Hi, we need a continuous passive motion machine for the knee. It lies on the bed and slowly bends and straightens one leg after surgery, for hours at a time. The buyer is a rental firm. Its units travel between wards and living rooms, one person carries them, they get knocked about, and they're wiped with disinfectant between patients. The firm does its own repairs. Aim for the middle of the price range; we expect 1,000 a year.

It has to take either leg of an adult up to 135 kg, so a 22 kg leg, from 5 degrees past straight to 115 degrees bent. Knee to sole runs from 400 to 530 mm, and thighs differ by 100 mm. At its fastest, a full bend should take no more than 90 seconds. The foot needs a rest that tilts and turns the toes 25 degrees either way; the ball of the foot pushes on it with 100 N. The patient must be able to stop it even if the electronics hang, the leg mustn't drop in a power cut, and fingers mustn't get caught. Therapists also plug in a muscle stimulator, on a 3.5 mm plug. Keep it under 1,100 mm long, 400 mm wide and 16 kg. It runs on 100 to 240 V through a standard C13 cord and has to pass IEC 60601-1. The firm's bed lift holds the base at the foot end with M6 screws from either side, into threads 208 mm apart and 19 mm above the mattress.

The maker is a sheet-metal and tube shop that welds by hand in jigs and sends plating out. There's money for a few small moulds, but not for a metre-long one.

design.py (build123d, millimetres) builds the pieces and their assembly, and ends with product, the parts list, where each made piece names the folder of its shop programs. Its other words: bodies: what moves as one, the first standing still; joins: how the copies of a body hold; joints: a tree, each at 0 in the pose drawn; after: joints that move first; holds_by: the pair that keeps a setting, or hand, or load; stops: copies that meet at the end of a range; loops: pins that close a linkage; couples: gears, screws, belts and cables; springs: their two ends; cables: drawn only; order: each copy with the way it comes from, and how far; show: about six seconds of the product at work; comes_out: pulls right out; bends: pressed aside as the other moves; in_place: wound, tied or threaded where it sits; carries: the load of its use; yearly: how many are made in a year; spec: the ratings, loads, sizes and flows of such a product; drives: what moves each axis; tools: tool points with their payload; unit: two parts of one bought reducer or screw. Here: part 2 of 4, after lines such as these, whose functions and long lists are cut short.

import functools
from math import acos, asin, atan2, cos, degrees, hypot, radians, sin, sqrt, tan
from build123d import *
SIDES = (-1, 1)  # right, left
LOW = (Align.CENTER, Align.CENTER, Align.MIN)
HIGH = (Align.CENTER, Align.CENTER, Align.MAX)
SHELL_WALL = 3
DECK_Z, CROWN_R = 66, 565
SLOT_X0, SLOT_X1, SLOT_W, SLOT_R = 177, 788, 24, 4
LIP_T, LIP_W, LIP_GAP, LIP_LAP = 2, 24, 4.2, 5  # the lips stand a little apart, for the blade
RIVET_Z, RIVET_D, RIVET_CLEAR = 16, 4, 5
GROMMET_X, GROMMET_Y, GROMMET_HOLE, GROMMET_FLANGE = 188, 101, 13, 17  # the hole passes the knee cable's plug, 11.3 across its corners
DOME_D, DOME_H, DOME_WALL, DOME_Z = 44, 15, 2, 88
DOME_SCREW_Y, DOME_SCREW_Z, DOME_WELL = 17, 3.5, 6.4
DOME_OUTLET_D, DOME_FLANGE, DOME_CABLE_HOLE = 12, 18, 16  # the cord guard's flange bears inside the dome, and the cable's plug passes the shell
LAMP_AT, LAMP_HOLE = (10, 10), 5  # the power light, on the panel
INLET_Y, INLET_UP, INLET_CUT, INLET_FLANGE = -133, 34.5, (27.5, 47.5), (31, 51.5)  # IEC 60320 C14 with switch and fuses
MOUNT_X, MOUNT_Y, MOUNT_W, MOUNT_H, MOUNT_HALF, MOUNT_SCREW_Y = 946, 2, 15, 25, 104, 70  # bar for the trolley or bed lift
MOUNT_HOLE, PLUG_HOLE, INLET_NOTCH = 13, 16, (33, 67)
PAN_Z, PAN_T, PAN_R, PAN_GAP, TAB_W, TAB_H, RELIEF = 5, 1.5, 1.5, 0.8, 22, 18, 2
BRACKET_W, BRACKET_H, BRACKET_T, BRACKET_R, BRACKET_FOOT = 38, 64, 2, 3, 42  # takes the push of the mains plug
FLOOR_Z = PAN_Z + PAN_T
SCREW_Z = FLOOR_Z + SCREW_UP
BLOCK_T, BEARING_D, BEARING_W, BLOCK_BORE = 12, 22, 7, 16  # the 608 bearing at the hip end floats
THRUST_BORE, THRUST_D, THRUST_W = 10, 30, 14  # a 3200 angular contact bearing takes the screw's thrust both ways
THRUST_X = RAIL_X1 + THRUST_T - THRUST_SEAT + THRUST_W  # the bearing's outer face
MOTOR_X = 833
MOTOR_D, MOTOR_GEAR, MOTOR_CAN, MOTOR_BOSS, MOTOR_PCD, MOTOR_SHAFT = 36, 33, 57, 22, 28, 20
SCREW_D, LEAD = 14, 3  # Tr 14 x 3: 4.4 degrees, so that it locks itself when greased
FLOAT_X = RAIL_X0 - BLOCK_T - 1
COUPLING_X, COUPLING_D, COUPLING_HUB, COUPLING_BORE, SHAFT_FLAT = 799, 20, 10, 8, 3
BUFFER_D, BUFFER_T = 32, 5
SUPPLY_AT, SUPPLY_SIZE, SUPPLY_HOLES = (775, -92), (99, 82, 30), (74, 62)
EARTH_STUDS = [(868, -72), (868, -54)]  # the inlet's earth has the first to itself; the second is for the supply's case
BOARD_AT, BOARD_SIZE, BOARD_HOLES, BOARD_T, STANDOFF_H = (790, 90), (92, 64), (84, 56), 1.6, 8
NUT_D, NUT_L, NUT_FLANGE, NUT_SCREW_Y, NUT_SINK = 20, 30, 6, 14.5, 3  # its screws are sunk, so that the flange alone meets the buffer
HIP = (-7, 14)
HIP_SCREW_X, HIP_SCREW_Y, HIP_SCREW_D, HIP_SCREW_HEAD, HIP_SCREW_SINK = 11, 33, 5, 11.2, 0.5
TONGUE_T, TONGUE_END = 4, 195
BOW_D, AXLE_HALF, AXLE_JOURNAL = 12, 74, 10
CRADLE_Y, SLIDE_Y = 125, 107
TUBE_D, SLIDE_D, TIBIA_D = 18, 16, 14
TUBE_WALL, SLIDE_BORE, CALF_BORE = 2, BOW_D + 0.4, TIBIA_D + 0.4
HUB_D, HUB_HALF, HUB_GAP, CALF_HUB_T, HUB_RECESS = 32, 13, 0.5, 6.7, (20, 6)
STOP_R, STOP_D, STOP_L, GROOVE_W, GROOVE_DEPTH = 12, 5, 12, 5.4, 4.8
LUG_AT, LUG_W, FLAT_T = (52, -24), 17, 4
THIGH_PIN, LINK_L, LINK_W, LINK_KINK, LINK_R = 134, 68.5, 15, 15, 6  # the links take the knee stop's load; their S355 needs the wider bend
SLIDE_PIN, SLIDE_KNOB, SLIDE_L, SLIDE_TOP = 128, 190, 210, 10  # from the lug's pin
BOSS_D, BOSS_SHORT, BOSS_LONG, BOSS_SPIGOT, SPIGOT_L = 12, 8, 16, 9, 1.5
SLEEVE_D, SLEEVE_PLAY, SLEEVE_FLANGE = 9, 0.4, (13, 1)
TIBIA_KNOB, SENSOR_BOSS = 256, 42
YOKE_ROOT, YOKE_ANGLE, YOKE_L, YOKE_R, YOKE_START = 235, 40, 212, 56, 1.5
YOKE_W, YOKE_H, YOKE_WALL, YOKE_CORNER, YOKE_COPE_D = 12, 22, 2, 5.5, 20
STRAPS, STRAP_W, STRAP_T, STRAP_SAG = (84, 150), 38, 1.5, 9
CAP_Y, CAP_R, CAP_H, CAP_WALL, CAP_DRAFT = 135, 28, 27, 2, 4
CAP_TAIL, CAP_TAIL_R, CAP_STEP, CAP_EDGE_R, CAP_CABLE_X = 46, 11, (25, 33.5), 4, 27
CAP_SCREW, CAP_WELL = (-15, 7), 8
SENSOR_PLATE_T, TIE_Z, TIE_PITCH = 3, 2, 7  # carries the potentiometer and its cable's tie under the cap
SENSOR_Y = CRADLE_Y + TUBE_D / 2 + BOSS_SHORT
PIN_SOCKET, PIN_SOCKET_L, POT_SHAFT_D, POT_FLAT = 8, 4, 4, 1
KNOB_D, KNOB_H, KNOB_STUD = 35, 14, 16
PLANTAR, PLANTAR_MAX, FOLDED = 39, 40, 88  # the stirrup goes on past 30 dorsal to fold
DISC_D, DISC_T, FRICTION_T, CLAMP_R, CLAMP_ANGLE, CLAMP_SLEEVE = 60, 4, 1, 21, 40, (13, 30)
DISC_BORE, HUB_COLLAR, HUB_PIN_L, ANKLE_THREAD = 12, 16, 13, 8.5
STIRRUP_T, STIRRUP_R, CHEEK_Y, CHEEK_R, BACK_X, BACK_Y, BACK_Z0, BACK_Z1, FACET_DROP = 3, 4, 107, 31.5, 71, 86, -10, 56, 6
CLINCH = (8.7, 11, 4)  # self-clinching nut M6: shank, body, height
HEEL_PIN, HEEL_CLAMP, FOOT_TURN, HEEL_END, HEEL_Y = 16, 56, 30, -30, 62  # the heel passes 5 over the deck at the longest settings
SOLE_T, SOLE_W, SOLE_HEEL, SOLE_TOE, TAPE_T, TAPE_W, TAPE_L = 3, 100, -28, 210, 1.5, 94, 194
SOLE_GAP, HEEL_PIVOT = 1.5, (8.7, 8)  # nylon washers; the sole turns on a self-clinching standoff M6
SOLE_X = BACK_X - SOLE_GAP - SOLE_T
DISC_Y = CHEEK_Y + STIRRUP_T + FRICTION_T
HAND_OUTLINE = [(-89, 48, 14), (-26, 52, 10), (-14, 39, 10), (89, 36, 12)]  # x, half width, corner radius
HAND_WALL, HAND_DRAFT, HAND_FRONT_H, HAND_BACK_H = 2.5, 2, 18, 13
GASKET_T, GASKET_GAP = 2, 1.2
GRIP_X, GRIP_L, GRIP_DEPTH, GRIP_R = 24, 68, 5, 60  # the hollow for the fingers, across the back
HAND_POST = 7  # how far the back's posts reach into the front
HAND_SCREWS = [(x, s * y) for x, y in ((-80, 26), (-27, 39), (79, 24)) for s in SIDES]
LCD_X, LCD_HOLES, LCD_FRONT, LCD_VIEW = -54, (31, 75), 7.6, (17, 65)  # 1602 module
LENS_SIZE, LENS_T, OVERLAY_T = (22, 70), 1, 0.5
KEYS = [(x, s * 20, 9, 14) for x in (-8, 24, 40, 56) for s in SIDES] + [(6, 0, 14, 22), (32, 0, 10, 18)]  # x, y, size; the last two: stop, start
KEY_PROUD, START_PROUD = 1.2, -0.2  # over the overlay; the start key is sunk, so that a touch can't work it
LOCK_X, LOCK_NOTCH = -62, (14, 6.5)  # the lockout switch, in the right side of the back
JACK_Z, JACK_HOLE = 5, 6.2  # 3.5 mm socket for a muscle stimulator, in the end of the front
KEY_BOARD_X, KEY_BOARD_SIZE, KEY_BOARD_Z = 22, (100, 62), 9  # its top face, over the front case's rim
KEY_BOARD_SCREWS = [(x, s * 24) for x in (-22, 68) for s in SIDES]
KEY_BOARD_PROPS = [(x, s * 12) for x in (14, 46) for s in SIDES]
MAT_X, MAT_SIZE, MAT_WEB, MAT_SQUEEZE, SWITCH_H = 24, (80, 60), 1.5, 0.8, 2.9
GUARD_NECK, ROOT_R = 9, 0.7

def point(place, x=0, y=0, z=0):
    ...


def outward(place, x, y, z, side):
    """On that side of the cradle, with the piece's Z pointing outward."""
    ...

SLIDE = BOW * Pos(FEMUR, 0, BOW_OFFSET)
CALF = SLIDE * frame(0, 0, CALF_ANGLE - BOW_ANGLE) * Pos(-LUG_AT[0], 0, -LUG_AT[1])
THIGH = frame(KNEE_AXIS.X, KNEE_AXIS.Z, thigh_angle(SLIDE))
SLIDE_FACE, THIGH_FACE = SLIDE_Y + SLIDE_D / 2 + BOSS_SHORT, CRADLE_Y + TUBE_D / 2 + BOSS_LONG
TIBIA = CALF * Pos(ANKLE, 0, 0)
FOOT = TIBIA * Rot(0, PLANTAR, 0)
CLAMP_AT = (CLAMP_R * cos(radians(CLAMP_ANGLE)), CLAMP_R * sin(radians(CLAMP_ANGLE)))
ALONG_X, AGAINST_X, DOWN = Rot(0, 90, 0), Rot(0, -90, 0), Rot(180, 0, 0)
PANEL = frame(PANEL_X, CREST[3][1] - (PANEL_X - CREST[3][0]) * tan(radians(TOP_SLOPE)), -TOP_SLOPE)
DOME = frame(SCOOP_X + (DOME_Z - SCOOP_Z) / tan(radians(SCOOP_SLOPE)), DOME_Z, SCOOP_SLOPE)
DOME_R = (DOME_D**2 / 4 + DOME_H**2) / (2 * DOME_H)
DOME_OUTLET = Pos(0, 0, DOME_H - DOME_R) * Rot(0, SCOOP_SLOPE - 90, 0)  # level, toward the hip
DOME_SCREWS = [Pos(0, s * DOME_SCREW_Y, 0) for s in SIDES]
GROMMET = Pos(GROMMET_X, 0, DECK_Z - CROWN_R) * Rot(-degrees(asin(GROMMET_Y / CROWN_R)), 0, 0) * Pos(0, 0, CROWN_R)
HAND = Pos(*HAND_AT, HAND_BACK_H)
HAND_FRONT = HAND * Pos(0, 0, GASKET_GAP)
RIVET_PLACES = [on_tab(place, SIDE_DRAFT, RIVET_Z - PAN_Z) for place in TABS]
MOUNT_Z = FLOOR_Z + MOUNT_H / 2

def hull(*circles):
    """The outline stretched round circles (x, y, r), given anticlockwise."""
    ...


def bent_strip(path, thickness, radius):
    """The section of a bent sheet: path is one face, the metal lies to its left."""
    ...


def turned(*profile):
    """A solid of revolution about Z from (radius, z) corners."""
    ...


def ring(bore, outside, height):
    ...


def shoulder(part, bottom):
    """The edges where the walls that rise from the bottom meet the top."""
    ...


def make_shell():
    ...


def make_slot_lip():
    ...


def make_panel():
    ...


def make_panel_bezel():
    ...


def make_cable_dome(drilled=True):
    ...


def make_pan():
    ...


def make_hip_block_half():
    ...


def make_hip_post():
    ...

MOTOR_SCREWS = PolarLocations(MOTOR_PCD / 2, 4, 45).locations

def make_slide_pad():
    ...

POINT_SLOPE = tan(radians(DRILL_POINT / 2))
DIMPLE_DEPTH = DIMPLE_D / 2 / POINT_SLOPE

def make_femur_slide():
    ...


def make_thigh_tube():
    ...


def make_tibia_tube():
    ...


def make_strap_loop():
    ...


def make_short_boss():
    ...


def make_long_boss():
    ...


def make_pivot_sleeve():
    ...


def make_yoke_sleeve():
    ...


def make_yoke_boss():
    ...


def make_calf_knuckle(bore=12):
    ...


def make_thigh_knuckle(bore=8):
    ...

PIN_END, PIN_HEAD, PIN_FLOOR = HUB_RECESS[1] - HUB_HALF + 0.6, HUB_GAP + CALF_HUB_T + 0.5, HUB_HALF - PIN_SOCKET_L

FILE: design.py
KNEE_PIN = [(2.5, PIN_END), (3.6, PIN_END), (4.03, PIN_END + 0.4), (4.03, -HUB_GAP), (4.97, -HUB_GAP), (4.97, PIN_HEAD), (HUB_D / 2, PIN_HEAD), (HUB_D / 2, HUB_HALF - 0.7), (HUB_D / 2 - 0.7, HUB_HALF),
            (PIN_SOCKET / 2, HUB_HALF), (PIN_SOCKET / 2, PIN_FLOOR), (2.5, PIN_FLOOR - (PIN_SOCKET / 2 - 2.5) / POINT_SLOPE)]


def make_knee_pin():
    blank = turned(*KNEE_PIN)
    with BuildPart() as pin:
        add(blank)
        with BuildSketch(Plane.XY.offset(PIN_FLOOR)):
            RegularPolygon(PIN_SOCKET / 2, 6, major_radius=False)
        extrude(amount=PIN_SOCKET_L, mode=Mode.SUBTRACT)
    return pin.part


def make_sensor_coupling():
    """A little over its socket and under its shaft, so that it has no backlash."""
    with BuildPart() as coupling:
        with BuildSketch():
            Circle(POT_SHAFT_D / 2 - 0.05)
            with Locations((POT_FLAT - 0.05, 0)):
                Rectangle(POT_SHAFT_D, POT_SHAFT_D, align=(Align.MIN, Align.CENTER), mode=Mode.SUBTRACT)
        shaft = extrude(amount=PIN_SOCKET_L, mode=Mode.PRIVATE)
        with BuildSketch():
            RegularPolygon(PIN_SOCKET / 2 + 0.05, 6, major_radius=False)
        extrude(amount=PIN_SOCKET_L)
        chamfer(coupling.edges().group_by(Axis.Z)[0], 0.5)
        add(shaft, mode=Mode.SUBTRACT)
    return coupling.part


def make_calf_lug():
    with BuildPart() as lug:
        with BuildSketch():
            Rectangle(LUG_W, -LUG_AT[1] - TUBE_D / 2, align=(Align.CENTER, Align.MIN))
            Circle(LUG_W / 2)
            Circle(SLEEVE_D / 2, mode=Mode.SUBTRACT)
        extrude(amount=FLAT_T / 2, both=True)
    return lug.part


LINK_STEP = THIGH_FACE - SLIDE_FACE


def make_thigh_link():
    section = bent_strip([(-LINK_W, 0), (LINK_KINK + FLAT_T, 0), (LINK_KINK + FLAT_T, LINK_STEP), (LINK_L + LINK_W, LINK_STEP)], FLAT_T, LINK_R)
    with BuildPart() as link:
        extrude(Plane.XZ * section, LINK_W, both=True)
        with BuildSketch():
            SlotCenterPoint((LINK_L / 2, 0), (0, 0), LINK_W)
            with Locations((0, 0), (LINK_L, 0)):
                Circle(SLEEVE_D / 2, mode=Mode.SUBTRACT)
        extrude(amount=LINK_STEP + FLAT_T, mode=Mode.INTERSECT)
    return link.part


def make_yoke():
    with BuildPart() as yoke:
        with BuildLine() as path:
            FilletPolyline((YOKE_START, -CRADLE_Y), (YOKE_L, -CRADLE_Y), (YOKE_L, CRADLE_Y), (YOKE_START, CRADLE_Y), radius=YOKE_R)
        with BuildSketch(Plane.YZ.offset(YOKE_START)) as section:
            with Locations((-CRADLE_Y, 0)):
                RectangleRounded(YOKE_W, YOKE_H, YOKE_CORNER)
                RectangleRounded(YOKE_W - 2 * YOKE_WALL, YOKE_H - 2 * YOKE_WALL, YOKE_CORNER - YOKE_WALL, mode=Mode.SUBTRACT)
        sweep(section.sketch, path.line)
        with Locations(*[Rot(0, -YOKE_ANGLE, 0) * Pos(0, s * CRADLE_Y, (YOKE_COPE_D - TUBE_D) / 2) * ALONG_X for s in SIDES]):
            Cylinder(YOKE_COPE_D / 2, 120, mode=Mode.SUBTRACT)  # coped to the calf tubes
    return yoke.part


SENSOR_HOLES = [(0, -8), *[(CAP_CABLE_X + s * TIE_PITCH / 2, TIE_Z) for s in SIDES]]  # for the sensor's locating tab, and for the tie


def make_sensor_plate():
    with BuildPart() as plate:
        with BuildSketch():
            add(hull((0, 0, 13), (SENSOR_BOSS, 0, 7.5)))
            add(hull((0, 0, 12), (*CAP_SCREW, 4.5)))
            Circle(3.65, mode=Mode.SUBTRACT)
            with Locations((SENSOR_BOSS, 0)):
                Circle(3.3, mode=Mode.SUBTRACT)
            with Locations(CAP_SCREW, *SENSOR_HOLES):
                Circle(1.5, mode=Mode.SUBTRACT)
        extrude(amount=SENSOR_PLATE_T)
    return plate.part


CAP_SEAT = SENSOR_Y + SENSOR_PLATE_T - CAP_Y
CAP_TAIL_H = CAP_SEAT + CAP_WALL  # the tail lies on the sensor plate


@functools.cache
def cap_body(wall):
    with BuildPart() as top:
        with BuildSketch(Plane.XZ) as crest:
            Polygon((-40, 0), (70, 0), (70, CAP_TAIL_H - wall), (CAP_STEP[1] - wall / 2, CAP_TAIL_H - wall), (CAP_STEP[0] - wall / 2, CAP_H - wall), (-40, CAP_H - wall), align=None)
            fillet([v for v in crest.vertices() if 0 < v.X < 60], CAP_EDGE_R + 1)
        extrude(crest.sketch, 40, both=True)
    with BuildPart() as body:
        extrude(hull((0, 0, CAP_R - wall), (CAP_TAIL, 0, CAP_TAIL_R - wall)), CAP_H + 2, taper=CAP_DRAFT)
        add(top.part, mode=Mode.INTERSECT)
        fillet(shoulder(body.part, 0), CAP_EDGE_R - wall)
    return body.part


def make_sensor_cap():
    outer, room, middle = cap_body(0), cap_body(CAP_WALL), cap_body(CAP_WALL / 2)
    well = CAP_WELL / 2
    cup = Pos(*CAP_SCREW, CAP_SEAT) * Cone(well + 1.7, well + 2.1, CAP_H, align=LOW) & middle
    with BuildPart() as cap:
        add(outer)
        add(room, mode=Mode.SUBTRACT)
        add(cup)
        with Locations((*CAP_SCREW, CAP_TAIL_H)):
            Cone(well, well + 0.4, CAP_H, align=LOW, mode=Mode.SUBTRACT)
            Cylinder(1.7, 2 * CAP_WALL, mode=Mode.SUBTRACT)
        with Locations((SENSOR_BOSS, 0, CAP_TAIL_H)):
            Cylinder(4.3, 3 * CAP_WALL, mode=Mode.SUBTRACT)
        with BuildSketch(Plane.XZ.offset(-8)):  # the cable leaves downward
            with Locations((CAP_CABLE_X, 0)):
                Trapezoid(6, 8, 86, align=(Align.CENTER, Align.MIN))
        extrude(amount=-CAP_R, mode=Mode.SUBTRACT)
    return cap.part


# ---- foot
HUB_STEP = CRADLE_Y - TIBIA_D / 2 - DISC_Y - DISC_T
HUB_SEAT_R, HUB_PIN_R, HUB_END = DISC_BORE / 2 - 0.05, BOSS_SPIGOT / 2 - 0.05, HUB_STEP + HUB_PIN_L
ANKLE_HUB = [(0, -DISC_T), (HUB_SEAT_R - 0.3, -DISC_T), (HUB_SEAT_R, 0.3 - DISC_T), (HUB_SEAT_R, 0), (HUB_COLLAR / 2, 0), (HUB_COLLAR / 2, HUB_STEP), (HUB_PIN_R, HUB_STEP), (HUB_PIN_R, HUB_END - 1), (HUB_PIN_R - 1, HUB_END), (0, HUB_END)]
CLAMP_TUBE = [(3.3, 0), (CLAMP_SLEEVE[0] / 2, 0), (CLAMP_SLEEVE[0] / 2, CLAMP_SLEEVE[1] - 0.5), (CLAMP_SLEEVE[0] / 2 - 0.5, CLAMP_SLEEVE[1]), (3.3, CLAMP_SLEEVE[1])]


def make_ankle_hub():
    blank = turned(*ANKLE_HUB)
    with BuildPart() as hub:
        add(blank)
        with Locations(Pos(0, 0, -DISC_T) * DOWN):
            Hole(3, ANKLE_THREAD)
    return hub.part


def make_clamp_sleeve():
    return turned(*CLAMP_TUBE)


def make_ankle_disc():
    with BuildPart() as disc:
        with BuildSketch():
            Circle(DISC_D / 2)
            Circle(DISC_BORE / 2, mode=Mode.SUBTRACT)
            # the clamp bolt runs in this slot
            SlotArc(CenterArc((0, 0), CLAMP_R, CLAMP_ANGLE - PLANTAR_MAX + 0.5, PLANTAR_MAX + FOLDED - 1, mode=Mode.PRIVATE), 6.4, mode=Mode.SUBTRACT)
        extrude(amount=DISC_T / 2, both=True)
    return disc.part


def make_friction_disc():
    with BuildPart() as disc:
        with BuildSketch():
            Circle(DISC_D / 2 + 0.5)
            Circle(SLEEVE_D / 2 + 0.2, mode=Mode.SUBTRACT)
            with Locations((CLAMP_R, 0)):
                Circle(3.2, mode=Mode.SUBTRACT)
        extrude(amount=FRICTION_T / 2, both=True)
    return disc.part


FACET_L = (CHEEK_Y - BACK_Y - STIRRUP_R) * sqrt(2)
CHEEK_X = BACK_X - (CHEEK_Y - BACK_Y)  # where the cheeks' flats end


def stirrup_back():
    """Across, and toward the toes."""
    crown = HEEL_PIN + HEEL_CLAMP + 13
    with BuildSketch() as back:
        with BuildLine():
            Polyline((-HEEL_Y, BACK_Z0), (-BACK_Y, BACK_Z0), (-BACK_Y, BACK_Z1), (-56, BACK_Z1 + 3))
            ThreePointArc((-56, BACK_Z1 + 3), (0, crown), (56, BACK_Z1 + 3))
            Polyline((56, BACK_Z1 + 3), (BACK_Y, BACK_Z1), (BACK_Y, BACK_Z0), (HEEL_Y, BACK_Z0))
            ThreePointArc((HEEL_Y, BACK_Z0), (0, HEEL_END), (-HEEL_Y, BACK_Z0))
        make_face()
        fillet([v for v in back.vertices() if 1 < abs(v.X) < BACK_Y - 1], 15)
        with Locations((0, HEEL_PIN)):
            Circle(SLEEVE_D / 2, mode=Mode.SUBTRACT)
        # the sole's stud runs in this slot
        SlotArc(CenterArc((0, HEEL_PIN), HEEL_CLAMP, 90.2 - FOOT_TURN, 2 * FOOT_TURN - 0.4, mode=Mode.PRIVATE), 6.4, mode=Mode.SUBTRACT)
    return back.sketch


def stirrup_cheek():
    """About the ankle's axis."""
    corners = [Vector(CHEEK_X, z - FACET_DROP) for z in (BACK_Z0, BACK_Z1)]
    touch = [c.normalized().rotate(Axis.Z, s * (90 - degrees(asin(CHEEK_R / c.length)))) * CHEEK_R for c, s in zip(corners, SIDES)]
    with BuildSketch() as cheek:
        with BuildLine():
            Polyline(touch[0], *corners, touch[1])
            ThreePointArc(touch[1], (-CHEEK_R, 0), touch[0])
        make_face()
        Circle(SLEEVE_D / 2, mode=Mode.SUBTRACT)
        with Locations(CLAMP_AT):
            Circle(CLINCH[0] / 2, mode=Mode.SUBTRACT)
    return cheek.sketch


def make_stirrup():
    back, cheek, high = stirrup_back(), stirrup_cheek(), BACK_Z1 - BACK_Z0
    first = Pos(BACK_X - STIRRUP_R, BACK_Y, BACK_Z0)
    second = Pos(CHEEK_X, CHEEK_Y - STIRRUP_R, BACK_Z0 - FACET_DROP) * Rot(0, 0, 45)
    with BuildPart() as bend:
        with BuildSketch(Plane.XZ):
            with Locations((STIRRUP_R, 0)):
                Rectangle(STIRRUP_T, high, align=(Align.MIN, Align.MIN))
        revolve(axis=Axis.Z, revolution_arc=45)
    with BuildPart() as stirrup:
        add([first * bend.part, second * bend.part])
        facet = Face(Wire.make_polygon([(0, 0), (FACET_L, -FACET_DROP), (FACET_L, high - FACET_DROP), (0, high)]))
        extrude(first * Rot(0, 0, 45) * (Plane.YZ.offset(STIRRUP_R) * facet), STIRRUP_T, dir=(1, 1, 0))
        extrude(Plane.XZ.offset(-CHEEK_Y) * cheek, STIRRUP_T, dir=(0, 1, 0))
        mirror(about=Plane.XZ)
        extrude(Plane.YZ.offset(BACK_X) * back, STIRRUP_T, dir=(1, 0, 0))
    return stirrup.part


def make_sole_plate():
    half = SOLE_W / 2
    with BuildPart() as sole:
        with BuildSketch() as outline:
            with BuildLine():
                Line((half, 0), (half, TAPE_L))
                ThreePointArc((half, TAPE_L), (0, SOLE_TOE), (-half, TAPE_L))
                Line((-half, TAPE_L), (-half, 0))
                ThreePointArc((-half, 0), (0, SOLE_HEEL), (half, 0))
            make_face()
            fillet(outline.vertices(), 10)
            with Locations((0, HEEL_PIN)):
                Circle(HEEL_PIVOT[0] / 2, mode=Mode.SUBTRACT)
            with Locations((0, HEEL_PIN + HEEL_CLAMP)):
                Circle(3, mode=Mode.SUBTRACT)
        extrude(amount=SOLE_T)
    return sole.part


def make_sole_tape():
    with BuildPart() as tape:
        with BuildSketch():
            RectangleRounded(TAPE_W, TAPE_L, 3, align=(Align.CENTER, Align.MIN))
        extrude(amount=TAPE_T)
    return tape.part


# ---- hand control
def hand_outline(inset):
    with BuildSketch() as outline:
        Polygon(*[(x, -y) for x, y, _ in HAND_OUTLINE], *[(x, y) for x, y, _ in HAND_OUTLINE[::-1]], align=None)
        for x, y, r in HAND_OUTLINE:
            fillet([v for v in outline.vertices() if hypot(v.X - x, abs(v.Y) - y) < 0.01], r)
        if inset:
            offset(amount=-inset)
    return outline.sketch


@functools.cache
def hand_body(height, wall, hollow=0):
    outline, top = hand_outline(wall), height - wall
    with BuildPart() as body:
        extrude(outline, top, taper=HAND_DRAFT)
        if hollow:
            with BuildSketch(Plane.XZ) as crest:
                Polygon((-100, 0), (100, 0), (100, top), (GRIP_X + GRIP_L / 2, top), (GRIP_X, top - hollow), (GRIP_X - GRIP_L / 2, top), (-100, top), align=None)
                fillet([v for v in crest.vertices() if abs(v.X) < 99], GRIP_R)
            extrude(crest.sketch, 60, both=True, mode=Mode.INTERSECT)
        fillet(shoulder(body.part, 0), 5 - wall)
    return body.part


def roots(edges, z):
    """Where posts meet the wall at that height."""
    return [e for e in edges if e.geom_type == GeomType.CIRCLE and e.radius < 5 and abs(e.arc_center.Z - z) < 0.01]


LCD_Z = HAND_FRONT_H - HAND_WALL - LCD_FRONT - 0.3
LCD_SCREWS = [(LCD_X + i * LCD_HOLES[0] / 2, k * LCD_HOLES[1] / 2) for i in SIDES for k in SIDES]
GUARD_NOTCH = Location((HAND_OUTLINE[-1][0], 0, -GASKET_GAP / 2), (0, 90, 0))
HEAD_END, HEAD_SIDE = Vector(*HAND_OUTLINE[0][:2]), Vector(*HAND_OUTLINE[1][:2]) - Vector(*HAND_OUTLINE[0][:2])
HEAD_FLARE = degrees(atan2(HEAD_SIDE.Y, HEAD_SIDE.X))
# on the outside of the case, Z pointing out and Y away from the rim
JACK = Pos(HEAD_END.X, 0, 0) * Rot(0, 0, -90) * Rot(90 - HAND_DRAFT, 0, 0) * Pos(0, JACK_Z, 0)
LOCK = Pos(HEAD_END.X, -HEAD_END.Y, 0) * Rot(0, 0, -HEAD_FLARE) * Pos(LOCK_X - HEAD_END.X, 0, 0) * Rot(90 - HAND_DRAFT, 0, 0)


def lock_notch():
    with BuildPart() as notch:
        with BuildSketch():
            with Locations((0, LOCK_NOTCH[1])):
                Trapezoid(LOCK_NOTCH[0], LOCK_NOTCH[1] + 1, 90 - HAND_DRAFT, align=(Align.CENTER, Align.MAX))
        extrude(amount=HAND_WALL + 1, both=True)
    return LOCK * notch.part


def make_hand_control_front(drilled=True):
    outer, room, roof = hand_body(HAND_FRONT_H, 0), hand_body(HAND_FRONT_H, HAND_WALL), HAND_FRONT_H - HAND_WALL
    with BuildPart() as front:
        add(outer)
        add(room, mode=Mode.SUBTRACT)
        for places, z, r, pilot, depth in ((HAND_SCREWS, HAND_POST, 2.9, 1.15, 8.5), (KEY_BOARD_SCREWS, KEY_BOARD_Z, 2.3, 0.85, 6.5), (LCD_SCREWS, LCD_Z, 2.3, 0.85, 6.5)):
            with Locations(*[(x, y, z) for x, y in places]):
                Cone(r, r + (roof - z) / 60, roof - z, align=LOW)
                fillet(roots(front.edges(Select.LAST), roof), ROOT_R)
                Cone(pilot + depth / 200, pilot - depth / 200, depth, align=LOW, mode=Mode.SUBTRACT)
        with BuildSketch(Plane.XY.offset(roof)):
            with Locations((LCD_X, 0)):
                RectangleRounded(*LCD_VIEW, 1)
            for x, y, long, wide in KEYS:
                with Locations((x, y)):
                    SlotOverall(wide + 1, long + 1, rotation=90)
        extrude(amount=HAND_WALL, mode=Mode.SUBTRACT)
        with BuildSketch(Plane.XY.offset(HAND_FRONT_H)):
            with Locations((LCD_X, 0)):
                RectangleRounded(LENS_SIZE[0] + 0.4, LENS_SIZE[1] + 0.4, 2)
        extrude(amount=-LENS_T, mode=Mode.SUBTRACT)
        with Locations(GUARD_NOTCH):
            Cylinder(GUARD_NECK / 2, 10, mode=Mode.SUBTRACT)
        if drilled:
            with Locations(JACK):
                Cylinder(JACK_HOLE / 2, 2 * HAND_WALL + 1, mode=Mode.SUBTRACT)
    return front.part


HAND_SCREW_SEAT = 2.5
HAND_WELL_Z = HAND_SCREW_SEAT - GASKET_GAP - HAND_POST


def make_hand_control_back():
    """Drawn rim down, like the front."""
    outer, middle, room = (hand_body(HAND_BACK_H, wall, GRIP_DEPTH) for wall in (0, HAND_WALL / 2, HAND_WALL))
    floor, board, notch = HAND_BACK_H - HAND_WALL, BOARD_T - KEY_BOARD_Z - GASKET_GAP, lock_notch()
    props = [Pos(x, y, board) * Cone(1.4, 1.8, floor - board, align=LOW) & (middle + Box(200, 100, -2 * board)) for x, y in KEY_BOARD_PROPS]
    with BuildPart() as back:
        add(outer)
        add(room, mode=Mode.SUBTRACT)
        with Locations(*[(x, y, -GASKET_GAP - HAND_POST) for x, y in HAND_SCREWS]):
            Cone(4.5, 4.85, floor + GASKET_GAP + HAND_POST, align=LOW)
            fillet(roots(back.edges(Select.LAST), floor), ROOT_R)
            Cylinder(1.6, HAND_SCREW_SEAT, align=LOW, mode=Mode.SUBTRACT)
        with Locations(*[(x, y, HAND_WELL_Z) for x, y in HAND_SCREWS]):
            Cone(3, 3.3, HAND_BACK_H - HAND_WELL_Z, align=LOW, mode=Mode.SUBTRACT)
        for prop in props:
            add(prop)
            fillet([e for e in back.edges(Select.LAST) if e.bounding_box().min.Z > 0 and e.bounding_box().diagonal < 8], ROOT_R)
        add(notch, mode=Mode.SUBTRACT)
        with Locations(GUARD_NOTCH):
            Cylinder(GUARD_NECK / 2, 10, mode=Mode.SUBTRACT)
    return back.part


def make_hand_control_gasket():
    outer, inner = hand_outline(0), hand_outline(3)
    with BuildPart() as gasket:
        with BuildSketch():
            add(outer)
            add(inner, mode=Mode.SUBTRACT)
            with Locations((HAND_OUTLINE[-1][0], 0)):
                Rectangle(10, GUARD_NECK, mode=Mode.SUBTRACT)
        extrude(amount=GASKET_T)
    return gasket.part


def make_keypad_overlay():
    outline = hand_outline(6)
    with BuildPart() as overlay:
        with BuildSketch():
            add(outline)
            with Locations((LCD_X, 0)):
                RectangleRounded(*LCD_VIEW, 1, mode=Mode.SUBTRACT)
            for x, y, long, wide in KEYS:
                with Locations((x, y)):
                    SlotOverall(wide + 1, long + 1, rotation=90, mode=Mode.SUBTRACT)
        extrude(amount=OVERLAY_T)
    return overlay.part


def make_display_window():
    with BuildPart() as window:
        with BuildSketch():
            RectangleRounded(*LENS_SIZE, 2)
        extrude(amount=LENS_T)
    return window.part


MAT_H = HAND_FRONT_H - HAND_WALL - KEY_BOARD_Z + MAT_SQUEEZE  # the board presses its rim against the case


def make_key_mat():
    with BuildPart() as mat:
        with BuildSketch():
            with Locations((MAT_X, 0)):
                RectangleRounded(*MAT_SIZE, 3)
        extrude(amount=MAT_H)
        with BuildSketch():
            with Locations((MAT_X, 0)):
                RectangleRounded(MAT_SIZE[0] - 4, MAT_SIZE[1] - 4, 1)
        extrude(amount=MAT_H - MAT_WEB, mode=Mode.SUBTRACT)
        for keys, proud in ((KEYS[-1:], START_PROUD), (KEYS[:-1], KEY_PROUD)):
            with BuildSketch(Plane.XY.offset(MAT_H)):
                for x, y, long, wide in keys:
                    with Locations((x, y)):
                        SlotOverall(wide, long, rotation=90)
            extrude(amount=HAND_WALL + OVERLAY_T + proud)
            fillet(mat.edges().group_by(Axis.Z)[-1], 0.8)
        with Locations(*[(x, y, MAT_H - MAT_WEB) for x, y, _, _ in KEYS]):  # pips, down to the switches
            Cylinder(2, MAT_H - MAT_WEB - MAT_SQUEEZE - SWITCH_H, align=HIGH)
    return mat.part


def make_key_board():
    with BuildPart() as board:
        with BuildSketch():
            with Locations((KEY_BOARD_X, 0)):
                Rectangle(*KEY_BOARD_SIZE)
            with Locations(*KEY_BOARD_SCREWS):
                Circle(1.35, mode=Mode.SUBTRACT)
        extrude(amount=BOARD_T)
    return board.part


def make_motor_board():
    with BuildPart() as board:
        with BuildSketch():
            Rectangle(*BOARD_SIZE)
            with GridLocations(*BOARD_HOLES, 2, 2):
                Circle(1.6, mode=Mode.SUBTRACT)
        extrude(amount=BOARD_T)
    return board.part


# ---- standard parts: a screw's origin is under its head, its shank points to -Z
def screw(size, length, head, socket, depth):
    """head: its (radius, z) corners from the shank outward and up."""
    blank = turned((0, -length), (size / 2 - 0.1 * size, -length), (size / 2, 0.1 * size - length), *head, (0, head[-1][1]))
    with BuildPart() as part:
        add(blank)
        with BuildSketch(Plane.XY.offset(head[-1][1])):
            RegularPolygon(socket / 2, 6, major_radius=False)
        extrude(amount=-depth, mode=Mode.SUBTRACT)
    return part.part


def make_button_screw(size, length):  # ISO 7380
    r, k, socket = {3: (2.85, 1.65, 2), 4: (3.8, 2.2, 2.5), 5: (4.75, 2.75, 3), 6: (5.25, 3.3, 4)}[size]
    return screw(size, length, [(size / 2, 0), (r, 0), (r, 0.15 * k), (0.88 * r, 0.5 * k), (0.7 * r, 0.8 * k), (0.48 * r, k)], socket, 0.6 * k)


def make_cap_screw(size, length):  # ISO 4762
    r, socket = {3: (2.75, 2.5), 4: (3.5, 3), 6: (5, 5)}[size]
    return screw(size, length, [(size / 2, 0), (r, 0), (r, 0.9 * size), (r - 0.1 * size, size)], socket, 0.55 * size)


def make_countersunk_screw(size, length):  # ISO 10642
    return screw(size, length, [(size / 2, -0.62 * size), (1.12 * size, 0)], 0.6 * size, 0.4 * size)


def make_tapping_screw(size, length):
    r, k = 0.95 * size, 0.8 * size
    blank = turned((0, -length), (0.1 * size, -length), (size / 2, 0.8 * size - length), (size / 2, 0), (r, 0), (r, 0.6 * k), (0.65 * r, k), (0, k))
    with BuildPart() as part:
        add(blank)
        with Locations((0, 0, k)):
            Box(size, 0.2 * size, k, mode=Mode.SUBTRACT)
            Box(0.2 * size, size, k, mode=Mode.SUBTRACT)
    return part.part


def make_nut(size, flats, height, collar=0):
    with BuildPart() as nut:
        with BuildSketch():
            RegularPolygon(flats / 2, 6, major_radius=False)
        extrude(amount=height)
        if collar:
            Cylinder(0.47 * flats, height + collar, align=LOW)
        Hole(size / 2)
    return nut.part


def make_thin_nut():  # ISO 4035, M10 x 0.75
    blank, chamfers = make_nut(THRUST_BORE, 16, 5), turned((0, 0), (8, 0), (9.3, 1), (9.3, 4), (8, 5), (0, 5))
    with BuildPart() as nut:
        add(blank)
        add(chamfers, mode=Mode.INTERSECT)
    return nut.part


def make_grub_screw(size, length):  # ISO 4026
    return screw(size, length, [(size / 2, 0)], size / 2, 0.65 * size)


def make_stud(size, length):  # self-clinching
    return turned((0, 0), (size / 2, 0), (size / 2, length - 0.1 * size), (0.4 * size, length), (0, length))


def make_clinch_nut():
    shank, body, height = CLINCH
    return turned((3, -0.9), (shank / 2, -0.9), (shank / 2, 0), (body / 2, 0), (body / 2, height), (3, height))


def make_foot(diameter, height):
    return turned((0, 0), (0, -height), (0.42 * diameter, -height), (diameter / 2, 0))


def make_push_rivet():
    grip, r = SHELL_WALL + PAN_T + 0.1, RIVET_D / 2 - 0.05
    return turned((0, -grip - 4), (r - 0.5, -grip - 4), (r + 0.45, -grip - 0.5), (r + 0.45, -grip), (r, -grip), (r, 0), (4.8, 0), (4.8, 0.6), (3.8, 1.8), (2, 2.6), (0, 2.8))


def make_plug(bore, head, height, length):
    r = bore / 2 + 0.02
    return turned((0, -length), (r - 0.6, -length), (r, 0.6 - length), (r, 0), (head / 2, 0), (head / 2, height / 2), (head / 2 - 2, height), (0, height))


def make_knee_bush():
    blank = turned((5, -6), (5.78, -6), (6, -5.4), (6, 0), (9, 0), (9, 1), (5, 1))
    with BuildPart() as bush:
        add(blank)
        fillet(bush.edges().filter_by(GeomType.CIRCLE).group_by(Axis.Z)[-1].sort_by(SortBy.RADIUS)[0], 0.9)
        with Locations((0, -9, 0)):
            Box(0.2, 18, 21, mode=Mode.SUBTRACT)  # the joint of the rolled strip
    return bush.part


def make_hub_cap():
    r = HUB_RECESS[0] / 2 + 0.25
    return turned((0, 0), (r - 1.8, 0), (r - 1.8, -4.5), (r - 0.6, -4.5), (r, -3.7), (r, 0), (12.5, 0), (12.5, 0.6), (9, 1.6), (0, 2))


def make_hole_plug():
    r = PLUG_HOLE / 2 - 0.05
    blank = turned((r - 1.1, 0), (r - 1.1, -9), (r - 0.5, -9), (r + 0.4, -3.8), (r, -3.1), (r, 0), (10, 0), (10, 1.2), (5, 1.45), (0, 1.5), (0, 0))
    with BuildPart() as plug:
        add(blank)
        with Locations((0, 0, -0.8)):
            with PolarLocations(r, 6):
                Box(r, 1.8, 9, align=HIGH, mode=Mode.SUBTRACT)
    return plug.part


def make_cable_tie():
    """Through the sensor plate, which lies under z = 0, and round the cable on it."""
    with BuildPart() as tie:
        with BuildSketch(Plane.XZ) as loop:
            with Locations((0, (COIL_CORD - SENSOR_PLATE_T) / 2)):
                RectangleRounded(TIE_PITCH + 1, COIL_CORD + SENSOR_PLATE_T + 2, 1.5)
                RectangleRounded(TIE_PITCH - 1, COIL_CORD + SENSOR_PLATE_T, 0.5, mode=Mode.SUBTRACT)
        extrude(loop.sketch, 1.25, both=True)
        with Locations((0, 0, -SENSOR_PLATE_T - 0.5)):
            Box(5, 4.7, 3.6, align=HIGH)
    return tie.part


def make_stop_dowel():  # ISO 8734, m6
    r = STOP_D / 2 + 0.005
    return turned((0, 0), (r - 0.2, 0), (r, 0.8), (r, STOP_L - 0.8), (r - 0.2, STOP_L), (0, STOP_L))


def make_knob(bore_depth=10):
    r = KNOB_D / 2
    blank = turned((0, 0), (6, 0), (7, 3), (r - 1.5, 3.5), (r, 5), (r, KNOB_H - 3), (r - 2, KNOB_H - 1.2), (r / 2, KNOB_H - 0.2), (0, KNOB_H))
    with BuildPart() as grip:
        add(blank)
        with PolarLocations(r + 5, 7):
            Cylinder(7, KNOB_H, align=LOW, mode=Mode.SUBTRACT)
        Cylinder(3, bore_depth, align=LOW, mode=Mode.SUBTRACT)
    return grip.part


def make_knob_stud(pointed=False):
    tip = [(3, 3 / POINT_SLOPE - KNOB_STUD)] if pointed else [(2.4, -KNOB_STUD), (3, 0.6 - KNOB_STUD)]
    return turned((0, -KNOB_STUD), *tip, (3, -1), (6, -1), (6, 0), (3, 0), (3, 10), (0, 10))

def make_strap():
    r = TUBE_D / 2 + 0.02
    run = ThreePointArc((-CRADLE_Y, 0), (0, -STRAP_SAG), (CRADLE_Y, 0), mode=Mode.PRIVATE)
    with BuildPart() as strap:
        with BuildSketch(Plane.YZ) as section:
            SlotArc(run, 2 * (r + 2 * STRAP_T + 0.4))
            with Locations((-CRADLE_Y + 12, -STRAP_SAG + r / 2)):  # the overlapping end
                Rectangle(CRADLE_Y - 10, 30, align=(Align.MIN, Align.MIN), mode=Mode.INTERSECT)
            SlotArc(run, 2 * (r + STRAP_T))
            SlotArc(run, 2 * r, mode=Mode.SUBTRACT)
        extrude(section.sketch, STRAP_W, dir=(1, 0, 0))
    return strap.part


def guard_ribs(count, radius, z):
    """The outside of a cord guard from z up, to its mouth."""
    ribs = [p for k in range(count) for r, h in [(radius - 0.35 * k, z + 4.5 * k)] for p in ((r, h), (r, h + 3), (r - 1.3, h + 3), (r - 1.3, h + 4.5))]
    return [*ribs[:-2], (2.8, ribs[-3][1])]


def make_hand_control_cord_guard():
    """Its neck, which the case's halves squeeze, runs down from z = 0."""
    neck, grip = GUARD_NECK / 2 + 0.25, HAND_WALL + 0.25
    return turned((2.8, -grip - 2), (5.6, -grip - 2), (6, -grip - 1), (6, -grip), (neck, -grip), (neck, 0), *guard_ribs(6, 6, 0))


def make_dome_cord_guard():
    """About the centre of the dome's sphere: a flange takes the pull inside the dome, and a bead snaps through to the outside."""
    neck, flange = DOME_OUTLET_D / 2, DOME_FLANGE / 2
    inside, outside = lambda r: sqrt((DOME_R - DOME_WALL) ** 2 - r**2), sqrt(DOME_R**2 - neck**2)
    return turned((2.8, inside(neck) - 4), (neck, inside(neck) - 4), (flange, inside(flange) - 1.4), (flange, inside(flange)), (neck, inside(neck)), (neck, outside), (neck + 0.5, outside), *guard_ribs(4, 5, outside + 1.5))


COIL_D, COIL_CORD, COIL_TURNS, COIL_BOW = 12, 4, 36, 160  # 144 long when closed, 420 at full flexion; slack, it bows through that angle
ELBOW_R, ELBOW_ANGLE, ELBOW_L = 12, 75, 6  # the grommet leads the cord outward, clear of the yoke
ELBOW_END = Pos(0, ELBOW_R, -SHELL_WALL) * Rot(-ELBOW_ANGLE, 0, 0) * Pos(0, -ELBOW_R, ELBOW_L)


def make_grommet():
    r, t = GROMMET_HOLE / 2, SHELL_WALL + 0.1
    blank = turned((0, -t - 1.5), (r + 0.2, -t - 1.5), (r + 0.8, -t - 0.5), (r + 0.8, -t), (r, -t), (r, 0), (GROMMET_FLANGE / 2, 0), (GROMMET_FLANGE / 2, 1.5), (4.5, 4), (0, 4))
    with BuildPart() as grommet:
        add(blank)
        with BuildLine(Plane.YZ) as path:
            Line((0, -t - 1.5), (0, -SHELL_WALL))
            bend = JernArc((0, -SHELL_WALL), (0, 1), ELBOW_R, -ELBOW_ANGLE)
            PolarLine(bend @ 1, ELBOW_L, 90 - ELBOW_ANGLE)
        for radius, mode in ((3.5, Mode.ADD), (COIL_CORD / 2 + 0.1, Mode.SUBTRACT)):
            with BuildSketch(Plane.XY.offset(-t - 1.5)) as section:
                Circle(radius)
            sweep(section.sketch, path.line, mode=mode)
    return grommet.part


# ---- bought units
LOCK_THREAD = (1, 6.5)  # M10 x 0.75, beyond a relief that starts under the bearing


def make_lead_screw():  # Tr 14 x 3, ends machined; origin at the thrust bearing's outer face
    far, end, crest, journal, shaft = FLOAT_X - THRUST_X, COUPLING_X + COUPLING_HUB - THRUST_X, SCREW_D / 2, THRUST_BORE / 2, COUPLING_BORE / 2
    floating = [(0, far - 3), (4, far - 3), (4, far - 0.9), (3, far - 0.9), (3, far - 0.15), (4, far - 0.15), (4, far + BEARING_W), (5.5, far + BEARING_W), (5.5, far + BEARING_W + 4), (crest, far + BEARING_W + 5.5)]
    fixed = [(crest, -THRUST_W), (journal, -THRUST_W), (journal, -0.5), (journal - 0.6, -0.5), (journal - 0.6, LOCK_THREAD[0]), *[(journal, z) for z in LOCK_THREAD], (shaft, LOCK_THREAD[1]), (shaft, end - 0.4), (shaft - 0.4, end), (0, end)]
    blank = turned(*floating, *fixed)
    with BuildPart() as part:
        add(blank)
        with Locations((SHAFT_FLAT, 0, end)):
            Box(2, COUPLING_BORE, COUPLING_HUB, align=(Align.MIN, Align.CENTER, Align.MAX), mode=Mode.SUBTRACT)
    return part.part


def make_lead_nut():
    with BuildPart() as nut:
        Cylinder(NUT_D / 2, NUT_L - NUT_FLANGE, align=LOW)
        with BuildSketch():
            Circle(20)
            Rectangle(24, 40, mode=Mode.INTERSECT)
        extrude(amount=-NUT_FLANGE)
        Cylinder(SCREW_D / 2, 2 * NUT_L, mode=Mode.SUBTRACT)
        with Locations(*[Pos(0, s * NUT_SCREW_Y, -NUT_FLANGE) * DOWN for s in SIDES]):
            CounterBoreHole(2.25, 4, NUT_SINK, NUT_FLANGE)
    return nut.part


def make_circlip():  # DIN 6799, 6
    with BuildPart() as clip:
        with BuildSketch():
            Circle(6)
            Circle(3, mode=Mode.SUBTRACT)
            Rectangle(5.2, 8, align=(Align.CENTER, Align.MIN), mode=Mode.SUBTRACT)
        extrude(amount=0.7)
    return clip.part


def make_coupling_hub():
    with BuildPart() as hub:
        Cylinder(COUPLING_D / 2, COUPLING_HUB, align=LOW)
        Hole(COUPLING_BORE / 2)
        with PolarLocations(0, 2, 0):
            with Locations((0, 0, COUPLING_HUB)):
                Cylinder(COUPLING_D / 2, COUPLING_HUB - 1, arc_size=60, align=(None, None, None))
        with Locations((0, 0, COUPLING_HUB)):
            Cylinder(5.5, COUPLING_HUB, align=LOW, mode=Mode.SUBTRACT)
        with Locations(Location((0, 0, COUPLING_HUB / 2), (0, 90, 0))):
            Cylinder(1.5, COUPLING_D, align=LOW, mode=Mode.SUBTRACT)
    return hub.part


def make_coupling_spider():
    with BuildPart() as spider:
        Cylinder(5.4, COUPLING_HUB, align=LOW)
        with PolarLocations(0, 4, 60):
            Cylinder(COUPLING_D / 2 - 0.2, COUPLING_HUB, arc_size=30, align=(None, None, None))
        Hole(4.3)
    return spider.part


def make_gearbox():
    with BuildPart() as box:
        Cylinder(MOTOR_D / 2, MOTOR_GEAR, align=HIGH)
        chamfer(box.edges(), 0.4)
        Cylinder(MOTOR_BOSS / 2 - 0.02, 2.5, align=LOW)
        with Locations(*MOTOR_SCREWS):
            Cylinder(1.5, 14, mode=Mode.SUBTRACT)
        Cylinder(4.1, 14, mode=Mode.SUBTRACT)
    return box.part


def make_motor():
    end = -MOTOR_GEAR - MOTOR_CAN
    with BuildPart() as motor:
        with Locations((0, 0, end)):
            Cylinder(MOTOR_D / 2 - 0.1, MOTOR_CAN, align=LOW)
            fillet(motor.edges().group_by(Axis.Z)[0], 1)
            Cylinder(5.7, 2, align=HIGH)
            with GridLocations(0, 24, 1, 2):
                Box(3.2, 0.5, 6, align=HIGH)  # terminals
    return motor.part


def make_motor_shaft():
    with BuildPart() as shaft:
        with Locations((0, 0, -7)):
            Cylinder(COUPLING_BORE / 2, MOTOR_SHAFT + 7, align=LOW)
        with Locations((SHAFT_FLAT, 0, MOTOR_SHAFT)):
            Box(2, COUPLING_BORE, 15, align=(Align.MIN, Align.CENTER, Align.MAX), mode=Mode.SUBTRACT)
    return shaft.part


SUPPLY_TERMINALS = [(SUPPLY_SIZE[0] / 2 - 8.5, 9.5 * k - 33, 19.5) for k in range(5)]  # L, N, earth, minus, plus


def make_power_supply():
    long, wide, high = SUPPLY_SIZE
    with BuildPart() as supply:
        Box(long, wide, 1.5, align=LOW)
        with Locations((-8.5, 0, 0)):
            Box(long - 17, wide, high, align=LOW)
        with Locations(*[(x - 1, y, 0) for x, y, _ in SUPPLY_TERMINALS]):
            Box(15, 9.5, 17, align=LOW)
            with GridLocations(0, 9.5, 1, 2):
                Box(15, 1.5, 25, align=LOW)
        with Locations(*SUPPLY_TERMINALS):
            Cylinder(3.3, 2.5, align=HIGH)
        with Locations((-8.5, 0, high)):
            with GridLocations(9, 9, 7, 7):
                Cylinder(2.5, 2, mode=Mode.SUBTRACT)
        with GridLocations(*SUPPLY_HOLES, 2, 2):
            Cylinder(3, 5, align=LOW)
            Cylinder(1.5, 4, align=LOW, mode=Mode.SUBTRACT)
    return supply.part


INLET_SOCKET, INLET_SWITCH = -13.5, 14
INLET_TERMINALS = [(-7, INLET_SWITCH, -32), (7, INLET_SWITCH, -32), (0, INLET_SOCKET + 4, -32)]  # L, N, earth


def c14(grow):
    w, h = 12 + grow, 8 + grow
    return Face(Wire.make_polygon([(-w, -h), (w, -h), (w, h - 5), (w - 5, h), (5 - w, h), (-w, h - 5)]))


def make_mains_inlet():
    with BuildPart() as inlet:
        with BuildSketch():
            RectangleRounded(*INLET_FLANGE, 2)
        extrude(amount=3)
        Box(INLET_CUT[0] - 0.3, INLET_CUT[1] - 0.3, 24, align=HIGH)
        with Locations((0, 0, -BRACKET_T - 0.05)):  # snaps
            Box(INLET_CUT[0] + 1, 10, 1.5, align=HIGH)
        with Locations(*INLET_TERMINALS):
            Box(4.8, 0.8, 8, align=LOW)
        extrude(Pos(0, INLET_SOCKET, 3) * c14(0.2), -17, mode=Mode.SUBTRACT)
        with Locations((0, INLET_SWITCH, 3)):
            Box(19, 13, 4, align=HIGH, mode=Mode.SUBTRACT)
        with BuildSketch(Plane.XY.offset(3)):  # fuse drawer
            Rectangle(24, 8)
            Rectangle(23, 7, mode=Mode.SUBTRACT)
        extrude(amount=-1.5, mode=Mode.SUBTRACT)
    return inlet.part


def make_mains_rocker():
    with BuildPart() as rocker:
        with BuildSketch(Plane.XZ):
            Polygon((-9.2, 0), (9.2, 0), (9.2, 7), (0, 5), (-9.2, 4.5), align=None)
        extrude(amount=6.3, both=True)
    return rocker.part


def make_cord_connector():  # IEC 60320 C13
    with BuildPart() as plug:
        extrude(c14(0.22), -17)
        with BuildSketch():
            RectangleRounded(27, 19, 3)
        with BuildSketch(Plane.XY.offset(26)):
            RectangleRounded(17, 15, 5)
        loft()
        with Locations((0, 0, 26)):
            Cone(6, 4.5, 16, align=LOW)
    return plug.part


def make_wall_plug():  # NEMA 5-15P, hospital grade
    with BuildPart() as plug:
        Cone(15, 12, 36, align=LOW)
        with Locations((0, 0, 36)):
            Cone(7, 4.5, 16, align=LOW)
        with Locations((3, -6.35), (3, 6.35)):
            Box(6.4, 1.5, 16, align=HIGH)
        with Locations((-8.9, 0)):
            Cylinder(2.4, 20, align=HIGH)
    return plug.part


def make_ring_terminal():
    with BuildPart() as terminal:
        with BuildSketch():
            add(hull((0, 0, 4), (9, 0, 2)))
            Circle(2.15, mode=Mode.SUBTRACT)
        extrude(amount=0.8)
        with Locations(Location((8, 0, 2.2), (0, 90, 0))):
            Cylinder(2.1, 8, align=LOW)
    return terminal.part


def make_cable_clip():
    with BuildPart() as clip:
        Box(14, 14, 1.5, align=LOW)
        Box(8, 8, 8, align=LOW)
        with Locations(Location((0, 0, 4), (0, 90, 0))):
            Cylinder(2.2, 10, mode=Mode.SUBTRACT)
        with Locations((0, 0, 4)):
            Box(10, 3, 5, align=LOW, mode=Mode.SUBTRACT)
    return clip.part


POT_BUSH, POT_SHAFT = 5.5, 10.5
POT_LUGS = [(15.5, y, -4) for y in (-4, 0, 4)]


def make_sensor_body():
    with BuildPart() as body:
        Cylinder(10, 10, align=HIGH)
        Cylinder(3.5, POT_BUSH, align=LOW)
        with Locations((0, 8, 0)):
            Cylinder(1.4, 1.5, align=LOW)  # locating tab
        with Locations(*POT_LUGS):
            Box(8, 2, 0.5, align=(Align.MAX, Align.CENTER, Align.CENTER))
        with Locations((0, 0, -2)):
            Cylinder(POT_SHAFT_D / 2 + 0.06, POT_BUSH + 2, align=LOW, mode=Mode.SUBTRACT)
    return body.part


def make_sensor_shaft():
    with BuildPart() as shaft:
        with Locations((0, 0, -2)):
            Cylinder(POT_SHAFT_D / 2, POT_SHAFT + 2, align=LOW)
        with Locations((POT_FLAT, 0, POT_SHAFT)):
            Box(POT_SHAFT_D, POT_SHAFT_D, POT_SHAFT - POT_BUSH - 0.5, align=(Align.MIN, Align.CENTER, Align.MAX), mode=Mode.SUBTRACT)
    return shaft.part


def make_display():  # 1602 module; its board's front face on z = 0
    with BuildPart() as display:
        Box(36, 80, BOARD_T, align=HIGH)
        with GridLocations(*LCD_HOLES, 2, 2):
            Hole(1.25)
        Box(24.3, 71.3, LCD_FRONT, align=LOW)
        with Locations((0, 0, LCD_FRONT)):
            Box(16, 64.5, 1, mode=Mode.SUBTRACT)
        with Locations((15.5, -13, -BOARD_T)):
            Box(2.5, 40, 5, align=HIGH)  # pin header
    return display.part


LAMP_L = 12


def make_lamp():
    r = LAMP_HOLE / 2 - 0.05
    return turned((0, -LAMP_L), (r, -LAMP_L), (r, 0), (3.5, 0), (3.5, 0.5), (2, 1), (0, 1.1))


LOCK_MIDDLE, LOCK_BEZEL, LOCK_TRAVEL = LOCK_NOTCH[1] / 2, 0.8, 4
LOCK_TAGS = [(s * 4.7, LOCK_MIDDLE, -HAND_WALL - 9) for s in SIDES]


def make_lock_switch():
    with BuildPart() as switch:
        with BuildSketch():
            with Locations((0, LOCK_MIDDLE)):
                SlotOverall(LOCK_NOTCH[0] + 5, LOCK_NOTCH[1] + 1)
        extrude(amount=LOCK_BEZEL)
        with Locations((0, LOCK_MIDDLE, 0)):
            Box(LOCK_NOTCH[0] - 0.6, LOCK_NOTCH[1] - 0.1, HAND_WALL + 0.1, align=HIGH)
        with Locations((0, LOCK_MIDDLE, -HAND_WALL - 0.1)):
            Box(LOCK_NOTCH[0] + 3, LOCK_NOTCH[1] - 0.6, 6, align=HIGH)
        with Locations(*LOCK_TAGS):
            Box(1.2, 0.4, 3, align=LOW)
        with Locations((0, LOCK_MIDDLE, LOCK_BEZEL)):
            Box(4.2 + LOCK_TRAVEL, 3.2, 2, align=HIGH, mode=Mode.SUBTRACT)
    return switch.part


def make_lock_lever():
    with BuildPart() as lever:
        Box(4, 3, 3, align=LOW)
        chamfer(lever.edges().group_by(Axis.Z)[-1], 0.4)
    return lever.part


JACK_NECK = 4.5
JACK_TAGS = [(x, 0, -13) for x in (-5.4, 3.6)]


def make_jack_socket():  # its origin is on the wall's inner face
    with BuildPart() as socket:
        with Locations((-0.75, 0, 0)):
            Box(10.5, 9, 10, align=HIGH)
        Cylinder(3, JACK_NECK, align=LOW)
        with Locations((0, 0, JACK_NECK)):
            Cylinder(1.8, 14, align=HIGH, mode=Mode.SUBTRACT)
        with Locations(*JACK_TAGS):
            Box(0.3, 1.2, 3, align=LOW)
    return socket.part


COIL_FROM, COIL_TO = point(GROMMET * ELBOW_END, 0, 0, 11), point(CALF, CAP_CABLE_X, CAP_Y + 8, -36)
COIL_L = (COIL_TO - COIL_FROM).length
COIL_R = COIL_L / 2 / sin(radians(COIL_BOW / 2))
COIL = Plane(COIL_FROM, x_dir=(COIL_TO - COIL_FROM).cross(Vector(0, 0, -1)), z_dir=COIL_TO - COIL_FROM).location  # X points away from the machine


def on_coil(turns):
    """The middle of the cord, so many turns from its start."""
    along = Pos(-COIL_R * cos(radians(COIL_BOW / 2)), 0, COIL_L / 2) * Rot(0, COIL_BOW * (0.5 - turns / COIL_TURNS), 0) * Pos(COIL_R, 0, 0)
    return point(along * Rot(0, 0, 360 * turns), COIL_D / 2)


def make_coiled_cord():
    with BuildPart() as coil:
        with BuildLine() as path:
            turns = Spline(*[on_coil(k / 8) for k in range(8 * COIL_TURNS + 1)])
        with BuildSketch(Plane(turns @ 0, z_dir=turns % 0)) as section:
            Circle(COIL_CORD / 2)
        sweep(section.sketch, path.line, is_frenet=True)
    return coil.part


# ---- places of the copies
def on_screw(x):
    """On the lead screw's axis, Z toward the foot."""
    return Pos(x, 0, SCREW_Z) * ALONG_X


def rail_face(x, way):
    """On the lead screw's axis, Y up, Z along way."""
    return Plane((x, 0, SCREW_Z), x_dir=(0, way, 0), z_dir=(way, 0, 0)).location


def grid(centre, size):
    return [(centre[0] + i * size[0] / 2, centre[1] + k * size[1] / 2) for i in SIDES for k in SIDES]


def upright(place, x, y, z):
    """A flat piece drawn in XY, stood up in the place's XZ plane."""
    return place * Pos(x, y, z) * Rot(90, 0, 0)


WORLD = Pos()
DOME_SEAT = DOME * Pos(0, 0, 0.05)  # room for the scatter of the formed skin
GUARD = DOME_SEAT * DOME_OUTLET
SCREW_HUB = on_screw(COUPLING_X) * Rot(0, 0, 90)
MOTOR_HUB = SCREW_HUB * Pos(0, 0, 3 * COUPLING_HUB) * DOWN * Rot(0, 0, 30)
MOTOR = Pos(MOTOR_X, 0, SCREW_Z) * AGAINST_X
SOLE = FOOT * Plane((SOLE_X + SOLE_T, 0, 0), x_dir=(0, -1, 0), z_dir=(-1, 0, 0)).location
HEEL = FOOT * Pos(BACK_X + STIRRUP_T, 0, HEEL_PIN) * ALONG_X
HEEL_KNOB = FOOT * Pos(BACK_X + STIRRUP_T, 0, HEEL_PIN + HEEL_CLAMP) * ALONG_X
HIP_BLOCK = Pos(HIP[0], 0, HIP[1])
HOUSING = rail_face(MOTOR_X, -1)
KNEE_PINS = [outward(THIGH, 0, CRADLE_Y, 0, s) * Rot(0, 0, 90 * s) for s in SIDES]
HAND_LOCK, HAND_JACK = HAND * DOWN * LOCK, HAND_FRONT * JACK * Pos(0, 0, -HAND_WALL)
SENSOR = outward(CALF, 0, SENSOR_Y + SENSOR_PLATE_T, 0, 1) * DOWN
CAP = outward(CALF, 0, CAP_Y, 0, 1)
LIP_TILT = degrees(asin((SLOT_W + LIP_GAP + LIP_W) / 2 / (CROWN_R - SHELL_WALL))) * 0.75
MOUNT_END = outward(WORLD, MOUNT_X, MOUNT_Y + MOUNT_HALF, MOUNT_Z, 1)
EARTHS = [Pos(x, y, FLOOR_Z + 0.5) * Rot(0, 0, turn) for (x, y), turn in zip(EARTH_STUDS, (-90, 180))]
WALL_PLUG = Pos(810, 205, 15) * ALONG_X * Rot(0, -4.76, 0)
# the three pivots of each side's linkage: under the calf, on the slide, on the thigh tube
PIVOTS = [outward(place, x, y, 0, s) for place, x, y in ((SLIDE, 0, SLIDE_FACE), (SLIDE, -SLIDE_PIN, SLIDE_FACE), (THIGH, THIGH_PIN, THIGH_FACE)) for s in SIDES]
ANKLE_PIVOTS = [outward(TIBIA, 0, DISC_Y, 0, s) * DOWN for s in SIDES]
HEEL_ROOT = HEEL * Pos(0, 0, SOLE_X - BACK_X - STIRRUP_T)
FEMUR_KNOBS = [outward(SLIDE, -SLIDE_KNOB, SLIDE_Y + BOW_D / 2 - DIMPLE_DEPTH + KNOB_STUD, 0, s) for s in SIDES]
STUD_KNOBS = [*[CALF * Pos(TIBIA_KNOB, s * CRADLE_Y, TIBIA_D / 2 + KNOB_STUD) for s in SIDES], MOUNT_END * Pos(0, 0, 9)]
CLAMP_NUTS = [outward(FOOT, CLAMP_AT[0], CHEEK_Y, CLAMP_AT[1], s) * DOWN for s in SIDES]
CLAMP_SLEEVES = [outward(FOOT, CLAMP_AT[0], DISC_Y + DISC_T, CLAMP_AT[1], s) for s in SIDES]

if __name__ == "__main__":
    short_boss, long_boss, pivot_sleeve, knob, knob_stud = make_short_boss(), make_long_boss(), make_pivot_sleeve(), make_knob(), make_knob_stud()
    femur_slide, thigh_tube, tibia_tube, thigh_link, calf_lug = make_femur_slide(), make_thigh_tube(), make_tibia_tube(), make_thigh_link(), make_calf_lug()
    calf_knuckle, thigh_knuckle, knee_pin, knee_bush, hub_cap = make_calf_knuckle(), make_thigh_knuckle(), make_knee_pin(), make_knee_bush(), make_hub_cap()
    yoke_boss, yoke_sleeve, ankle_hub, ankle_disc, friction_disc, clamp_sleeve = make_yoke_boss(), make_yoke_sleeve(), make_ankle_hub(), make_ankle_disc(), make_friction_disc(), make_clamp_sleeve()
    stop_dowel, strap_loop, pointed_stud, tapped_knob, coupling_hub = make_stop_dowel(), make_strap_loop(), make_knob_stud(pointed=True), make_knob(KNOB_H), make_coupling_hub()
    slide_pad, slot_lip, hip_block_half, hip_post, strap, rivet, clip = make_slide_pad(), make_slot_lip(), make_hip_block_half(), make_hip_post(), make_strap(), make_push_rivet(), make_cable_clip()
    foot, hip_pad, clinch_nut = make_foot(20, PAN_Z), make_foot(12, PAN_Z - TONGUE_T), make_clinch_nut()
    buffer, standoff, nylon_washer, terminal = ring(BLOCK_BORE, BUFFER_D, BUFFER_T), ring(3, 4.2, STANDOFF_H), ring(9.2, 20, SOLE_GAP), make_ring_terminal()
    m3_lock_nut, m4_nut = make_nut(3, 5.5, 2.8, 1.2), make_nut(4, 7, 3.2)
    m3x4, m3x5, m3x6, m3x12, m4x8, m4x10, m5x10, m6x12, m6x50 = (make_button_screw(*size) for size in ((3, 4), (3, 5), (3, 6), (3, 12), (4, 8), (4, 10), (5, 10), (6, 12), (6, 50)))
    m3x10, m4x20, m4x25, m4x55, m6x12_cap = (make_cap_screw(*size) for size in ((3, 10), (4, 20), (4, 25), (4, 55), (6, 12)))
    m4x12, m5x10_sunk, small_tapping, large_tapping = make_countersunk_screw(4, 12), make_countersunk_screw(HIP_SCREW_D, 10), make_tapping_screw(2.2, 6.5), make_tapping_screw(2.9, 9.5)
    slide_plug, thigh_plug, tibia_plug = make_plug(SLIDE_BORE, SLIDE_D, 9, 6), make_plug(TUBE_D - 2 * TUBE_WALL, TUBE_D, 2, 8), make_plug(TIBIA_D - 2 * TUBE_WALL, TIBIA_D, 2, 4)
    knee_washer, m3_washer, m6_washer, lock_washer, grub = ring(5.3, 15, 1.2), ring(3.2, 7, 0.5), ring(6.4, 12, 1.6), ring(4.3, 8, 0.5), make_grub_screw(3, 6)
    earth_stud, well_plug = make_stud(4, 8), turned((0, 0), (3.65, 0), (3.65, 5), (3, 6), (0, 6))
    assembly = Compound(children=[
        Location() * make_pan(),  # Pan-1
        Location() * make_shell(),  # Shell-1
        *[place * Pos(0, 0, SHELL_WALL) * rivet for place in RIVET_PLACES],  # Push rivet
        *[Pos((SLOT_X0 + SLOT_X1) / 2, 0, DECK_Z - CROWN_R) * Rot(-s * LIP_TILT, 0, 0) * Pos(0, s * ((LIP_GAP + LIP_W) / 2 - (CROWN_R - SHELL_WALL) * sin(radians(LIP_TILT))), CROWN_R - SHELL_WALL) * slot_lip for s in SIDES],  # Slot lip
        PANEL * make_panel(),  # Panel-1
        PANEL * make_panel_bezel(),  # Panel bezel-1
        DOME_SEAT * make_cable_dome(),  # Cable dome-1
        *[DOME_SEAT * place * Pos(0, 0, DOME_SCREW_Z) * m3x12 for place in DOME_SCREWS],  # Dome screw
        *[DOME * place * Pos(0, 0, -SHELL_WALL) * DOWN * m3_washer for place in DOME_SCREWS],  # Dome washer
        *[DOME * place * Pos(0, 0, -SHELL_WALL - 0.5) * DOWN * m3_lock_nut for place in DOME_SCREWS],  # Dome nut
        GUARD * make_dome_cord_guard(),  # Dome cord guard-1
